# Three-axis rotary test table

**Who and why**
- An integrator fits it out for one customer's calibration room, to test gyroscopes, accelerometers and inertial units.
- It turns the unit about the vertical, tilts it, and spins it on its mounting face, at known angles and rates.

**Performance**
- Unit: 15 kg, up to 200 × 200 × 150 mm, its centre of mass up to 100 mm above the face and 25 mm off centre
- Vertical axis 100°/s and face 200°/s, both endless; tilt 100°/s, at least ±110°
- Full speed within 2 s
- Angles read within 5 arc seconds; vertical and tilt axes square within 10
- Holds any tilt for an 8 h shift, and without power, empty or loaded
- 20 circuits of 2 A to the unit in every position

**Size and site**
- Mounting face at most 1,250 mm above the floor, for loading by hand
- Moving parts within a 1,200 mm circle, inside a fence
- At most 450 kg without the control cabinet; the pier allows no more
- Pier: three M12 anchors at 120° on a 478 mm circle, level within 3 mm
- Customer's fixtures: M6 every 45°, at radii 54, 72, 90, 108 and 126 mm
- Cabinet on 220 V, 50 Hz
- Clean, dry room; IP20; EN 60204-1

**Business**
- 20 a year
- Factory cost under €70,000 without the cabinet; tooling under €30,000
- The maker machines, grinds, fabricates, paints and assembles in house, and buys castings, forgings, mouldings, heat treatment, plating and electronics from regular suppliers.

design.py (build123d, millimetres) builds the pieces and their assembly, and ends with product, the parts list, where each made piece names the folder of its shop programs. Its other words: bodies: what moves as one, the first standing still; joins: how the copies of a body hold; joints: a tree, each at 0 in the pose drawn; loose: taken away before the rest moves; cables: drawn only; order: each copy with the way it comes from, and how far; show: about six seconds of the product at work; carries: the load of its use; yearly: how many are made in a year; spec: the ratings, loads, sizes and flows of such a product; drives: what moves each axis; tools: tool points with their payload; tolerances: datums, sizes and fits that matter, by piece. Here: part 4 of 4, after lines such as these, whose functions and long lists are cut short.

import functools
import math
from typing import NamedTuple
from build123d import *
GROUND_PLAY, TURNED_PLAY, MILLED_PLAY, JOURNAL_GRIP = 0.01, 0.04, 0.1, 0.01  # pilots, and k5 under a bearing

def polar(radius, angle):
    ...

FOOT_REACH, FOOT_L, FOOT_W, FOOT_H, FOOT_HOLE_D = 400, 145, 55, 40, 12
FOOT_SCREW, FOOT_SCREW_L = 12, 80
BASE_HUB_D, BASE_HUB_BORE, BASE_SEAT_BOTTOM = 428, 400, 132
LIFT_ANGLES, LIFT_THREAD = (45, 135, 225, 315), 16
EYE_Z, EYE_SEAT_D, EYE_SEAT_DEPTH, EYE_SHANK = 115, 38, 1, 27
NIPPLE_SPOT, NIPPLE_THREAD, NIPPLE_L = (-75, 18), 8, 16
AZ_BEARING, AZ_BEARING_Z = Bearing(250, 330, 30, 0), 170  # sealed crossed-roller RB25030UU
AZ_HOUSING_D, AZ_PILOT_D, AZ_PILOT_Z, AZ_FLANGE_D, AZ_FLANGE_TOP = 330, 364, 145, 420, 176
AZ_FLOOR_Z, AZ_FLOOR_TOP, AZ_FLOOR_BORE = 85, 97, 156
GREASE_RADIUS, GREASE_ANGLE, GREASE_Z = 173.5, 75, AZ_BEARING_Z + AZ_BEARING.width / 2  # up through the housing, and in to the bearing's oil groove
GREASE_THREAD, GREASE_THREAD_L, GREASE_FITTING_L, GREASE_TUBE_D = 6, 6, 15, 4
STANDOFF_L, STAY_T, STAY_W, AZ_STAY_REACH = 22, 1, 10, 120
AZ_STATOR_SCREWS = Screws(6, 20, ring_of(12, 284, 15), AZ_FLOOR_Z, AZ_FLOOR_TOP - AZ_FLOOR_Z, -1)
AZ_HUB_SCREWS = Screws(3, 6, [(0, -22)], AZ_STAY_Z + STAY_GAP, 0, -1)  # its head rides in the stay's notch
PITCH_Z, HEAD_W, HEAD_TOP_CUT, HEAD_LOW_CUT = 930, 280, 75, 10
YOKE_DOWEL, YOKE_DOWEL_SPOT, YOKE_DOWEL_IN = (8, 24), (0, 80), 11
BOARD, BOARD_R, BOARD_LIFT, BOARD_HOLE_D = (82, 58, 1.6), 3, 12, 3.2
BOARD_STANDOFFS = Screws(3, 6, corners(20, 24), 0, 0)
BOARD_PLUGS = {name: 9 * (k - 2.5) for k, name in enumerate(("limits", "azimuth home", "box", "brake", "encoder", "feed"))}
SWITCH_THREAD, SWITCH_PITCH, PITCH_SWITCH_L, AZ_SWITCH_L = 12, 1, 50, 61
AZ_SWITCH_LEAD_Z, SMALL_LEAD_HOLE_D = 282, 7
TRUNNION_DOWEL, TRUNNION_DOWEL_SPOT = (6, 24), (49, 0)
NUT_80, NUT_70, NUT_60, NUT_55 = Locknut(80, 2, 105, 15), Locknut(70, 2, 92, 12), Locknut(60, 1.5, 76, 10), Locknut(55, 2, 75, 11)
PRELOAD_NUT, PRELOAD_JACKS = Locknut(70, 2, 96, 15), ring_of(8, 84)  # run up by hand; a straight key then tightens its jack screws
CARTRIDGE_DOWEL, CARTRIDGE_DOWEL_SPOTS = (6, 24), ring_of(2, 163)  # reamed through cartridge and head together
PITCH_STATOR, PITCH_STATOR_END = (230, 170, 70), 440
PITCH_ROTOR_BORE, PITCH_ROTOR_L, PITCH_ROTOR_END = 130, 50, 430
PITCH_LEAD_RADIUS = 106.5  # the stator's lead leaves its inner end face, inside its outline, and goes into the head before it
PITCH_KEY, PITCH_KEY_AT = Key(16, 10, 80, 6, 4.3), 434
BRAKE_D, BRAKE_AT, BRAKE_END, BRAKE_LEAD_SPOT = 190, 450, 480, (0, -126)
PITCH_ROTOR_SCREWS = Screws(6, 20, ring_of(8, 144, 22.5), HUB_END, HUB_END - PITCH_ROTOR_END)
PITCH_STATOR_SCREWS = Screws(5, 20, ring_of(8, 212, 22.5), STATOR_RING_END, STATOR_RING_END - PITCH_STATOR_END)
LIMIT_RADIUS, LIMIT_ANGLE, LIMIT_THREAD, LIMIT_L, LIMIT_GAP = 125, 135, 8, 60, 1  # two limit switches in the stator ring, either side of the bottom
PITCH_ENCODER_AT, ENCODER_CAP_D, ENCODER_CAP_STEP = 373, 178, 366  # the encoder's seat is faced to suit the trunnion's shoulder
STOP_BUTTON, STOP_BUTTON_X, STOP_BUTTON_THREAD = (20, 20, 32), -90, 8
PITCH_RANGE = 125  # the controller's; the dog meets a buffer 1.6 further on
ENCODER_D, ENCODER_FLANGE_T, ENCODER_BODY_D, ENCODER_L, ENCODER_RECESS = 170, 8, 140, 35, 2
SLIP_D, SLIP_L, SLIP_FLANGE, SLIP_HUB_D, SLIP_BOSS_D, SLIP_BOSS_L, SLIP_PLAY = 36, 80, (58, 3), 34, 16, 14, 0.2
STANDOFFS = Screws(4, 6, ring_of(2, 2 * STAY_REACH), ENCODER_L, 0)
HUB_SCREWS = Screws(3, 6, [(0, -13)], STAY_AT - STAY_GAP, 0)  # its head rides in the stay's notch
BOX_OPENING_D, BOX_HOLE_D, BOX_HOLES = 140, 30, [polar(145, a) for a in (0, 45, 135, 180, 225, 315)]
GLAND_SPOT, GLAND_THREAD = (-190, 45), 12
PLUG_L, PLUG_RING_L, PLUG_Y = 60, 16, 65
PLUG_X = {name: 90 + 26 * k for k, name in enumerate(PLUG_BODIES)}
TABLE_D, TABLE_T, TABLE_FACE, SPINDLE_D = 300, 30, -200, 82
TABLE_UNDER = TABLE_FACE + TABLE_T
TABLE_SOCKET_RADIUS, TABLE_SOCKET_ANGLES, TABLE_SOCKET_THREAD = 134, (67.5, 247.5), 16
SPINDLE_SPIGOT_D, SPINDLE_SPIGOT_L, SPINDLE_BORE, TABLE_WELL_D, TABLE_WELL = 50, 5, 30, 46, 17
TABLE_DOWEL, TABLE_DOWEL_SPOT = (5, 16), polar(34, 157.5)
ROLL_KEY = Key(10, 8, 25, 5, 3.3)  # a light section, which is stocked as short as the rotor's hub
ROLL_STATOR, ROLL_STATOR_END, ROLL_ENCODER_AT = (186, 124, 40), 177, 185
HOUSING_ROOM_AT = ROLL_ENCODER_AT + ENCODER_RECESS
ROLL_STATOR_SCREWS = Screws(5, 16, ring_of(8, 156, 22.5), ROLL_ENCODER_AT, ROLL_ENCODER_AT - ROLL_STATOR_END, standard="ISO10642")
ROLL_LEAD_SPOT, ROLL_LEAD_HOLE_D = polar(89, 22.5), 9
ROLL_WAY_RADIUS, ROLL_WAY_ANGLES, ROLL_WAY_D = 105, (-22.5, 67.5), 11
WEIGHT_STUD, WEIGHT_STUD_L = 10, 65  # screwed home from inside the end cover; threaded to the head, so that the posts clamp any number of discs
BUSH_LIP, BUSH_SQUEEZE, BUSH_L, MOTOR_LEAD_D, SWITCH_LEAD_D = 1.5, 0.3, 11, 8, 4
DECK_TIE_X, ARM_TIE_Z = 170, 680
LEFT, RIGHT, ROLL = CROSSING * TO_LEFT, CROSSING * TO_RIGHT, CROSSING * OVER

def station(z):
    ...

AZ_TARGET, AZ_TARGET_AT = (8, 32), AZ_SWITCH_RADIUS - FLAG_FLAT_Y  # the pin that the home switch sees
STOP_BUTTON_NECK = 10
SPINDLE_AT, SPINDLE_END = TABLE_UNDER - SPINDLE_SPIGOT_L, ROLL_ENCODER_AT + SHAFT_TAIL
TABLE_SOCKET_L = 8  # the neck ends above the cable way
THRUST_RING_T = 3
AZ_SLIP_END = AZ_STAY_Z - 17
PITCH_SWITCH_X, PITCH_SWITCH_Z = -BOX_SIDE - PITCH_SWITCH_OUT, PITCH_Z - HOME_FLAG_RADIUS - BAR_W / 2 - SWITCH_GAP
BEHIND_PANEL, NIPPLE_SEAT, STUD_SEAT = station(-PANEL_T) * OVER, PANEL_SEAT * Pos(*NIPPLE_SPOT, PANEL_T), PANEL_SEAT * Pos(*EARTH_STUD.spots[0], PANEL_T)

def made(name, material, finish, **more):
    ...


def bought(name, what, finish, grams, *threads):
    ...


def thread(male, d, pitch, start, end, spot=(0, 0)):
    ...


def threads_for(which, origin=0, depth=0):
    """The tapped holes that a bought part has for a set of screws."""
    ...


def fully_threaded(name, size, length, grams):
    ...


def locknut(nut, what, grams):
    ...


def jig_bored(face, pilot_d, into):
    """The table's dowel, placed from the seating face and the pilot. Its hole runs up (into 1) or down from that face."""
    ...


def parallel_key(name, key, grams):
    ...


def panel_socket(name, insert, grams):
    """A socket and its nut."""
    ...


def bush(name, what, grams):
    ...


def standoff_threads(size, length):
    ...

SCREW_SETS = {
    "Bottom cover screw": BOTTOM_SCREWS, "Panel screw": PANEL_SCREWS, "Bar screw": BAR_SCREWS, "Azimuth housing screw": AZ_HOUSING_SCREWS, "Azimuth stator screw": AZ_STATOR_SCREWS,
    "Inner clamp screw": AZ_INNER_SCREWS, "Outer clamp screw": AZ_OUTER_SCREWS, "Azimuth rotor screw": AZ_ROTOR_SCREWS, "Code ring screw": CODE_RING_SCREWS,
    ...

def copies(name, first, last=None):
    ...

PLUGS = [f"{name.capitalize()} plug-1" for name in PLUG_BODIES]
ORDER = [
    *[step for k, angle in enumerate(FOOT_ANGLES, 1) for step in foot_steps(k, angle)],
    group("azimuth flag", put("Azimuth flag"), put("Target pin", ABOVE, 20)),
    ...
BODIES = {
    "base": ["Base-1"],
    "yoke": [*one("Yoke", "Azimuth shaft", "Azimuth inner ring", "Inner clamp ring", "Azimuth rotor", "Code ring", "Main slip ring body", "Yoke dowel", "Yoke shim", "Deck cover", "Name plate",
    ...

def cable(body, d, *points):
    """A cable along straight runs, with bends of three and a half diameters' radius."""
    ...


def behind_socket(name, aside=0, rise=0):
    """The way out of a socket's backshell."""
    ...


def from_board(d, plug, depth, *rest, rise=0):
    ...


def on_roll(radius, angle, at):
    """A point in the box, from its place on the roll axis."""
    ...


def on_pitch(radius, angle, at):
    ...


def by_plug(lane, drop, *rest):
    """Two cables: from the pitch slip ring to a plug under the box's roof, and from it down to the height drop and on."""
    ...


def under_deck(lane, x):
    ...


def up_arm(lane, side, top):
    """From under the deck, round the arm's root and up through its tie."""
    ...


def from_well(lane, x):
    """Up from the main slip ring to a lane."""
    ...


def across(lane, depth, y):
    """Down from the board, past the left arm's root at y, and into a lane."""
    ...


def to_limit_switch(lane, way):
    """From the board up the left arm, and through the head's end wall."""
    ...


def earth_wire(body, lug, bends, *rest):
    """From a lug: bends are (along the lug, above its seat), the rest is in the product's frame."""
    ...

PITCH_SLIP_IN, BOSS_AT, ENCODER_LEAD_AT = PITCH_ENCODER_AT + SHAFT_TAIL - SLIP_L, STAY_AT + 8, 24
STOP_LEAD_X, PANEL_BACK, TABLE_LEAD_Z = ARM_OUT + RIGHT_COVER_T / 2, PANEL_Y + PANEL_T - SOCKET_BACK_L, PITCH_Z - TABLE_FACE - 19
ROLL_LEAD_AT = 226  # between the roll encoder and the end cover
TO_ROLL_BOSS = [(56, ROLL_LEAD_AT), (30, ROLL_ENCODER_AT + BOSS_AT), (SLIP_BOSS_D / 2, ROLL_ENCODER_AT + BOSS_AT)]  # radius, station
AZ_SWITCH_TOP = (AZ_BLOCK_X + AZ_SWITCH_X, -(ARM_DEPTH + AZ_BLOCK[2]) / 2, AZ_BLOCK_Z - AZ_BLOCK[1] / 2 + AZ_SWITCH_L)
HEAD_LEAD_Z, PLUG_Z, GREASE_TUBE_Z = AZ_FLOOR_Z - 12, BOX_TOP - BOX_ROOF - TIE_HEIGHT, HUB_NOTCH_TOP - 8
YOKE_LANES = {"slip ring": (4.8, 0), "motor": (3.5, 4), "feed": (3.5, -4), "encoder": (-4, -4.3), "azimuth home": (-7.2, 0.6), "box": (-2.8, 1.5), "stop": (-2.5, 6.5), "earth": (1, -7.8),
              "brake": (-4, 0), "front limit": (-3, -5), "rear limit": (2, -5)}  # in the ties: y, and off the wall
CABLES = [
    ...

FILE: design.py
    cable("base", GREASE_TUBE_D, *[(NIPPLE_SEAT * station(-z)).position for z in (NIPPLE_L, 60)], (55, BASE_HUB_D / 2 + 10, GREASE_TUBE_Z),
          *[(*polar(GREASE_RADIUS, GREASE_ANGLE), z) for z in (GREASE_TUBE_Z, AZ_PILOT_Z - GREASE_FITTING_L)]) | {"finish": "white plastic"},  # the grease tube
    cable("yoke", MOTOR_LEAD_D, *from_well("motor", -12), *up_arm("motor", -1, PITCH_Z - PITCH_LEAD_RADIUS), (PITCH_STATOR[2] - PITCH_STATOR_END, YOKE_LANES["motor"][0], PITCH_Z - PITCH_LEAD_RADIUS)),
    from_board(7, "feed", 385, *across("feed", 385, BOARD_PLUGS["feed"]), *from_well("feed", -3)[::-1]),
    cable("yoke", 10, *from_well("slip ring", 10), *up_arm("slip ring", 1, 725), (385, 0, 800), *[on_pitch(radius, 270, PITCH_ENCODER_AT + BOSS_AT) for radius in (35, SLIP_BOSS_D / 2)]),
    from_board(4, "box", 360, *across("box", 360, BOARD_PLUGS["box"]), *up_arm("box", 1, 770), on_pitch(120, 325, 385), *[on_pitch(radius, 325, PITCH_ENCODER_AT + BOSS_AT) for radius in (60, SLIP_BOSS_D / 2)]),
    from_board(4, "brake", 405, (-405, BOARD_PLUGS["brake"], 480), up_arm("brake", -1, 600)[-1], up_arm("brake", -1, 730)[-1], (-350, 0, PITCH_Z + BRAKE_LEAD_SPOT[1]),
               (-472, 0, PITCH_Z + BRAKE_LEAD_SPOT[1]), (-472, 0, PITCH_Z - BRAKE_D / 2)),
    to_limit_switch("front limit", -1), to_limit_switch("rear limit", 1),
    from_board(6, "encoder", 345, *across("encoder", 345, BOARD_PLUGS["encoder"]), *up_arm("encoder", 1, 720), *[on_pitch(radius, 240, PITCH_ENCODER_AT + ENCODER_LEAD_AT) for radius in (130, ENCODER_BODY_D / 2)]),
    from_board(SWITCH_LEAD_D, "azimuth home", 370, *across("azimuth home", 370, BOARD_PLUGS["azimuth home"]), under_deck("azimuth home", DECK_TIE_X + 40), (AZ_SWITCH_TOP[0], -85, AZ_SWITCH_LEAD_Z),
               (AZ_SWITCH_TOP[0], AZ_SWITCH_TOP[1] - 7, AZ_SWITCH_LEAD_Z), (*AZ_SWITCH_TOP[:2], AZ_SWITCH_TOP[2] + 8), AZ_SWITCH_TOP),
    cable("yoke", 3.5, *from_well("stop", 18), *up_arm("stop", 1, 715), (395, -85, 830), (395, -85, PITCH_Z - 62), (STOP_LEAD_X, STOP_BUTTON_X, PITCH_Z - 62),
          (STOP_LEAD_X, STOP_BUTTON_X, PITCH_Z - HEAD_W / 2 + STOP_BUTTON_NECK)),
    *by_plug("motor", -20, (PLUG_X["motor"], 0, -20), *[(ROLL_LEAD_SPOT[0], -ROLL_LEAD_SPOT[1], z) for z in (-20, ROLL_STATOR[2] - ROLL_STATOR_END)]),

    *by_plug("encoder", -15, *[on_roll(radius, ROLL_WAY_ANGLES[0], at) for radius, at in
             ((ROLL_WAY_RADIUS, 15), (ROLL_WAY_RADIUS, ROLL_ENCODER_AT + ENCODER_LEAD_AT), (ENCODER_BODY_D / 2, ROLL_ENCODER_AT + ENCODER_LEAD_AT))]),
    *by_plug("user", -45, (PLUG_X["user"], -90, -45), *[on_roll(radius, ROLL_WAY_ANGLES[1], at) for radius, at in
             ((ROLL_WAY_RADIUS - 1.7, 45), (ROLL_WAY_RADIUS - 1.7, ROLL_LEAD_AT), *TO_ROLL_BOSS)]),
    *by_plug("home", -40, (-110, PLUG_Y + PLUG_L, -40), (*GLAND_SPOT, -60), (*GLAND_SPOT, -190), (PITCH_SWITCH_X + 12, 30, -225), (PITCH_SWITCH_X, 30, -270),
             (PITCH_SWITCH_X, 0, -270), (PITCH_SWITCH_X, 0, PITCH_SWITCH_Z - PITCH_SWITCH_L - PITCH_Z)),
    *[cable("table", 4, (*polar(5, -angle), PITCH_Z - SPINDLE_END + SLIP_L), (*polar(5, -angle), TABLE_LEAD_Z),
            (*polar(TABLE_SOCKET_RADIUS - 4, -angle), TABLE_LEAD_Z), (*polar(TABLE_SOCKET_RADIUS, -angle), PITCH_Z - TABLE_FACE - TABLE_SOCKET_L)) for angle in TABLE_SOCKET_ANGLES],
    earth_wire("base", 1, [(60, 0)], (-15, 230, 88), *behind_socket("Gimbal power", 7, 4)[::-1]),
    earth_wire("base", 5, [(60, 0)], (-60, 230, 88), *behind_socket("Azimuth power", 5, 4)[::-1]),
    earth_wire("yoke", 2, [(24, 0), (24, -45)], *up_arm("earth", 1, 770)[::-1], *from_well("earth", 2.5)[::-1]),
    earth_wire("box", 3, [(24, 0), (24, 25)], *[(x, y, PITCH_Z + z) for x, y, z in
               (*[on_roll(ROLL_WAY_RADIUS + 3.3, ROLL_WAY_ANGLES[1], at) for at in (HOUSING_ROOM_AT + 25, 28)], (150, -95, -28), (150, 115, -28),
                *[(PLUG_X["motor"] + 6, y, PLUG_Z) for y in (115, PLUG_Y + PLUG_L / 2)])]),
    earth_wire("box", 6, [(24, 0), (24, ROLL_LEAD_AT - HOUSING_ROOM_AT)], *[(ROLL * Pos(*polar(radius, 125), at)).position for radius, at in TO_ROLL_BOSS]),
    earth_wire("table", 4, [(23, 0), (23, SPINDLE_END - SLIP_L - TABLE_UNDER + TABLE_WELL)]),
]

IRON, CAST_ALUMINIUM, ALUMINIUM, SHEET_ALUMINIUM = "cast iron", "aluminium A356", "aluminium 6061-T6", "aluminium 5052-H32"
STEEL, SHAFT_STEEL, MILD_STEEL, STAINLESS, RUBBER = "steel C45", "alloy steel 42CrMo4", "mild steel S235", "stainless steel 304", "rubber EPDM"
GREY, BROWN, GREEN, PALE_GREEN, TAN, WHITE, BLACKENED = "#858e8f paint", "#96583a paint", "#00b400 paint", "#88e088 paint", "#e8a878 paint", "#e2e2e2 paint", "blackened steel"
CROSSED_ROLLER, BEARING_7014, BEARING_7016 = "crossed-roller bearing RB25030UU 250x330x30 P4, sealed both sides", "matched angular-contact ball bearing 7014 70x110x20 P4", "matched angular-contact ball bearing 7016 80x125x22 P4"
BRAKE, ENCODER = "spring-applied brake 60 N m, 24 V 24 W, bore 55", "hollow-shaft optical angle encoder with stator coupling, bore 60, 2.5 arc seconds, 5 V 0.2 A"
SLIP_RING, MAIN_SLIP_RING = "capsule slip ring, 4 x 400 V 10 A and 38 x 2 A", "capsule slip ring, 8 x 400 V 10 A and 52 x 2 A"
AZIMUTH_MOTOR = "frameless torque motor 300x55, 60 N m, 310 V 3.2 A, with thermistor"
PITCH_MOTOR = "frameless torque motor 230x70, 50 N m, 310 V 3.6 A, with thermistor"
ROLL_MOTOR = "frameless torque motor 186x40, 10 N m, 310 V 1.5 A, with thermistor"
HOME_SWITCH = "inductive proximity switch M12x1, range 4 mm, 24 V 10 mA, PNP"

product = {
    "name": "Inertial test turntable",
    "yearly": 20,
    "pieces": dict([
        made("Base", IRON, BROWN), made("Foot", STEEL, "zinc steel"), made("Wedge", IRON, IRON), made("Lifting pad", STEEL, BLACKENED), made("Levelling key", STEEL, "zinc steel"),
        made("Bottom cover", MILD_STEEL, BROWN), made("Socket panel", SHEET_ALUMINIUM, "aluminium"), made("Azimuth flag", STEEL, "zinc steel"),
        made("Azimuth housing", IRON, IRON), made("Azimuth shaft", SHAFT_STEEL, "steel"), made("Outer clamp ring", STEEL, BLACKENED), made("Inner clamp ring", STEEL, BLACKENED),
        made("Azimuth stay", STAINLESS, "stainless steel"), made("Yoke", CAST_ALUMINIUM, GREY), made("Deck cover", SHEET_ALUMINIUM, WHITE), made("Name plate", SHEET_ALUMINIUM, "aluminium"),
        made("Service box", ALUMINIUM, PALE_GREEN), made("Service board", "FR4", "green plastic"), made("Switch block", ALUMINIUM, "aluminium"), made("Stop", STEEL, "zinc steel"),
        made("Pitch flag", STEEL, "zinc steel"), made("Left trunnion", SHAFT_STEEL, PALE_GREEN), made("Right trunnion", SHAFT_STEEL, PALE_GREEN), made("Pitch cartridge", STEEL, "steel"),
        made("Pitch inner spacer", STEEL, "steel"), made("Pitch outer spacer", STEEL, "steel"), made("Bearing cap", STEEL, BLACKENED), made("Encoder cap", STEEL, BLACKENED),
        made("Rotor hub", "aluminium 7075-T6", "aluminium"), made("Stator ring", ALUMINIUM, "aluminium"), made("Slip ring stay", STAINLESS, "stainless steel"),
        made("Left cover", ALUMINIUM, GREEN), made("Right cover", ALUMINIUM, GREEN), made("Left end plate", SHEET_ALUMINIUM, TAN), made("Right end plate", SHEET_ALUMINIUM, TAN),
        made("End cap", SHEET_ALUMINIUM, WHITE), made("Box", CAST_ALUMINIUM, GREY), made("Box plate", SHEET_ALUMINIUM, WHITE), made("Switch bracket", ALUMINIUM, GREEN),
        made("Roll cartridge", STEEL, "steel"), made("Roll inner spacer", STEEL, "steel"), made("Roll outer spacer", STEEL, "steel"), made("Retainer", STEEL, "#e0a010 paint"),
        made("Spindle", SHAFT_STEEL, "steel"), made("Table", STEEL, "#858e8f phosphated steel"), made("Drive housing", ALUMINIUM, PALE_GREEN), made("End cover", ALUMINIUM, PALE_GREEN),
        made("Trim disc", MILD_STEEL, WHITE), made("Post", STEEL, "#e86c00 paint"), made("Terminal cover", MILD_STEEL, BROWN), made("Drip ring", ALUMINIUM, "aluminium"),
        made("Yoke shim", MILD_STEEL, "steel"), made("Buffer", RUBBER, "#e2e2e2 plastic"), made("Limit cam", MILD_STEEL, "zinc steel"), made("Hatch", SHEET_ALUMINIUM, GREY),
        *[(name, {"bought": f"{which.standard} M{which.size}x{which.length}"}) for name, which in SCREW_SETS.items()],
        ("Switch nut", {"bought": "ISO4035 M12x1"}), ("Gland", {"bought": "GLAND M12"}), ("Limit nut", {"bought": "ISO4035 M8x1"}), ("Nipple nut", {"bought": "ISO4035 M8x1"}),
        ("Hold-down washer", {"bought": "ISO7089 M8"}), ("Earth nut", {"bought": "ISO4032 M6"}), ("Earth washer", {"bought": "ISO7089 M6"}),
        *[(name, {"bought": f"ISO2338 {d}x{length}"}) for name, (d, length) in
          (("Yoke dowel", YOKE_DOWEL), ("Trunnion dowel", TRUNNION_DOWEL), ("Cartridge dowel", CARTRIDGE_DOWEL), ("Table dowel", TABLE_DOWEL), ("Target pin", AZ_TARGET))],
        parallel_key("Pitch key", PITCH_KEY, 96), parallel_key("Roll key", ROLL_KEY, 14),
        fully_threaded("Wedge screw", FOOT_SCREW, FOOT_SCREW_L, 75), fully_threaded("Weight bolt", WEIGHT_STUD, WEIGHT_STUD_L, 46),
        bought("Earth lug", "toothed ring terminal M4 for a 1.5 mm2 earth wire", "tin", 1), bought("Cable tie", "cable tie 4.8 on a bonded saddle 25x25", "white plastic", 4),
        bush("Motor lead bush", "cable bush, hole 12, cable 8", 1), bush("Switch lead bush", "cable bush, hole 7, cable 4", 1), bush("Trunnion bush", "split cable bush, hole 32, four cables", 12),
        bush("Hole cap", "push-in cap, hole 30", 11),
        bought("Lifting eye", "eye bolt DIN 580 M16", "zinc steel", 280, thread(True, LIFT_THREAD, 2, 0, -EYE_SHANK)),
        locknut(NUT_80, "locknut DIN 981 KM16", 400), locknut(NUT_70, "locknut DIN 981 KM14", 240), locknut(NUT_55, "locknut DIN 981 KM11", 160), locknut(NUT_60, "the encoder's ring nut", 130),
        bought("Preload nut", f"bearing preload nut with axial jack screws M{PRELOAD_NUT.thread}x{PRELOAD_NUT.pitch}", BLACKENED, 380,
               thread(False, PRELOAD_NUT.thread, PRELOAD_NUT.pitch, THRUST_RING_T, PRELOAD_NUT.width)),
        bought("Grease nipple", "bulkhead grease nipple DIN 71412, M8x1, for a 4 mm tube", "zinc steel", 10, thread(True, NIPPLE_THREAD, 1, 0, -NIPPLE_L)),
        bought("Grease fitting", "straight fitting M6 for a 4 mm grease tube", "brass", 9, thread(True, GREASE_THREAD, 1, 0, -GREASE_THREAD_L)),
        bought("Standoff", "hexagon standoff M4x22, male and female", "brass", 7, *standoff_threads(STANDOFFS.size, STANDOFF_L)),
        bought("Board standoff", "hexagon standoff M3x12, male and female", "brass", 2, *standoff_threads(BOARD_STANDOFFS.size, BOARD_LIFT)),
        bought("Azimuth inner ring", CROSSED_ROLLER, "steel", 4000), bought("Azimuth outer ring", CROSSED_ROLLER, "steel", 4100),
        bought("Pitch inner ring", BEARING_7014, "steel", 320), bought("Pitch outer ring", BEARING_7014, "steel", 280),
        bought("Roll inner ring", BEARING_7016, "steel", 450), bought("Roll outer ring", BEARING_7016, "steel", 400),
        bought("Azimuth stator", AZIMUTH_MOTOR, "copper", 8500, *threads_for(AZ_STATOR_SCREWS, AZ_FLOOR_TOP)),
        bought("Azimuth rotor", AZIMUTH_MOTOR, "steel", 3400),
        bought("Pitch stator", PITCH_MOTOR, "copper", 7500, *threads_for(PITCH_STATOR_SCREWS, PITCH_STATOR_END - PITCH_STATOR[2])),
        bought("Pitch rotor", PITCH_MOTOR, "steel", 2900, *threads_for(PITCH_ROTOR_SCREWS, PITCH_ROTOR_END - PITCH_ROTOR_L)),
        bought("Roll stator", ROLL_MOTOR, "copper", 3000, *threads_for(ROLL_STATOR_SCREWS, ROLL_STATOR_END - ROLL_STATOR[2])),
        bought("Roll rotor", ROLL_MOTOR, "steel", 1600),
        bought("Brake case", BRAKE, BLACKENED, 3600), bought("Brake disc", BRAKE, "steel", 900),
        bought("Encoder case", ENCODER, "aluminium", 1700, *threads_for(STANDOFFS)), bought("Encoder shaft", ENCODER, "steel", 600),
        bought("Code ring", "optical encoder ring 200, with index mark", "stainless steel", 1500), bought("Read head", "optical encoder read head, 5 V 0.2 A", "black plastic", 40),
        bought("Slip ring body", SLIP_RING, "black plastic", 150), bought("Slip ring hub", SLIP_RING, "aluminium", 50, *threads_for(HUB_SCREWS, depth=6.2)),
        bought("Main slip ring body", MAIN_SLIP_RING, "aluminium", 700), bought("Main slip ring hub", MAIN_SLIP_RING, "aluminium", 250, *threads_for(AZ_HUB_SCREWS, AZ_SLIP_END, 7.7)),
        bought("Azimuth home switch", f"long {HOME_SWITCH}", "#008888 plastic", 30, thread(True, SWITCH_THREAD, SWITCH_PITCH, 0, -AZ_SWITCH_L)),
        bought("Pitch home switch", HOME_SWITCH, "#98e000 plastic", 25, thread(True, SWITCH_THREAD, SWITCH_PITCH, 0, -PITCH_SWITCH_L)),
        bought("Limit switch", "inductive proximity switch M8x1, range 2 mm, 24 V 10 mA, PNP, normally closed", "nickel", 20, thread(True, LIMIT_THREAD, SWITCH_PITCH, 0, -LIMIT_L)),
        bought("Stop button", "enclosed latching stop push button, 24 V 1 A, two normally closed contacts, M8 neck", "#00d000 plastic", 25, thread(True, STOP_BUTTON_THREAD, 1.25, 0, -STOP_BUTTON_NECK)),
        *panel_socket("Azimuth power", "5 poles and leading earth, 400 V 10 A", 60), *panel_socket("Gimbal power", "11 poles and leading earth, 400 V 10 A", 130),
        *panel_socket("Control", "26 poles, 50 V 2 A", 80), *panel_socket("User", "32 poles, 50 V 2 A", 100), *panel_socket("Read head", "19 poles, 30 V 1 A", 35),
        bought("Motor plug", "keyed in-line connector, 5 poles and leading earth, 400 V 10 A", "black plastic", 30), bought("User plug", "keyed in-line connector, 24 poles, 50 V 2 A", "nickel", 35),
        bought("Encoder plug", "keyed in-line connector, 8 poles, 30 V 1 A", "nickel", 25), bought("Home plug", "keyed in-line connector, 3 poles, 30 V 1 A", "black plastic", 12),
        bought("Table socket", "circular panel connector, keyed, 12 poles, 2 A, M16x1 neck", "#0a6a0a plastic", 15, thread(True, TABLE_SOCKET_THREAD, 1, 0, -TABLE_SOCKET_L)),
        bought("Service socket", "M12 board connector, keyed, 4 poles, 24 V 2 A", "#0a6a0a plastic", 8), bought("Lamp", "red LED 5 mm on a spacer, 2 V 10 mA", "#f01040 plastic", 1),
    ]),
    "tolerances": {"Table": jig_bored(TABLE_T, SPINDLE_SPIGOT_D, -1), "Spindle": jig_bored(SPINDLE_SPIGOT_L, SPINDLE_SPIGOT_D - TURNED_PLAY / 2, 1), "together": [["Pitch cartridge", "Yoke"]]},
    "bodies": BODIES,
    "joins": [
        ["Yoke dowel-1", "Azimuth shaft-1", "press"], ["Table dowel-1", "Spindle-1", "press"], ["Target pin-1", "Azimuth flag-1", "press"], *[[f"Trunnion dowel-{k}", "Box-1", "press"] for k in (1, 2)],
        ["Motor lead bush-1", "Azimuth housing-1", "press"], ["Switch lead bush-1", "Yoke-1", "press"], ["Trunnion bush-1", "Right trunnion-1", "press"],
        *[[cap, "Box-1", "press"] for cap in copies("Hole cap", 1, len(BOX_HOLES))],
        *[[dowel, "Yoke-1", "press"] for dowel in copies("Cartridge dowel", 1, 4)],
        *[[tie, "Yoke-1", "glue"] for tie in copies("Cable tie", 1, 4)], *[[tie, "Box-1", "glue"] for tie in copies("Cable tie", 5, 8)],
        *[[plug, tie, "tie"] for plug, tie in zip(PLUGS, copies("Cable tie", 5, 8))],
        ["Drip ring-1", "Azimuth housing-1", "glue"], *[[f"Buffer-{k}", f"Stop-{k}", "glue"] for k in (1, 2)],
        *[[part, "Service board-1", "solder"] for part in copies("Service socket", 1, 4) + copies("Lamp", 1, 3)],
    ],
    "joints": [
        {"name": "azimuth", "type": "hinge", "on": "base", "moves": "yoke", "at": [0, 0, AZ_BEARING_Z + AZ_BEARING.width / 2], "axis": [0, 0, 1]},
        {"name": "pitch", "type": "hinge", "on": "yoke", "moves": "box", "at": [0, 0, PITCH_Z], "axis": [1, 0, 0], "range": [-PITCH_RANGE, PITCH_RANGE]},
        {"name": "roll", "type": "hinge", "on": "box", "moves": "table", "at": [0, 0, PITCH_Z], "axis": [0, 0, 1]},
        {"name": "levelling key", "type": "slide", "on": "base", "moves": "levelling key", "at": [-FOOT_REACH, 0, FOOT_H / 2], "axis": [-1, 0, 0], "range": [0, 55], "loose": True},
    ],
    "drives": [
        {"joint": "azimuth", "by": ["Azimuth stator-1", "Azimuth rotor-1"], "rated": 60, "peak": 150, "speed": 100},
        {"joint": "pitch", "by": ["Pitch stator-1", "Pitch rotor-1"], "rated": 50, "peak": 80, "speed": 100, "brake": True},
        {"joint": "roll", "by": ["Roll stator-1", "Roll rotor-1"], "rated": 10, "peak": 20, "speed": 200},
    ],
    "tools": [{"on": "Table-1", "at": [0, 0, PITCH_Z - TABLE_FACE], "payload_kg": 15}],
    "carries": [{"on": ["Table-1"], "newtons": 150}],
    "cables": CABLES,
    "order": ORDER,
    "show": [
        {"move": {"roll": 180}, "seconds": 1},
        {"move": {"pitch": 90, "roll": 360}, "seconds": 1.2},
        {"move": {"azimuth": 120, "roll": 540}, "seconds": 1.3},
        {"move": {"azimuth": 240, "pitch": -90, "roll": 720}, "seconds": 2},
        {"move": {"azimuth": 360, "pitch": 0, "roll": 900}, "seconds": 1.3},
    ],
    "spec": {"grams": 402000, "volts": 220, "ip": 20,
             "loads": [{"joint": "azimuth", "newton_metres": 150}, {"joint": "pitch", "newton_metres": 80}, {"joint": "roll", "newton_metres": 20}]},
}
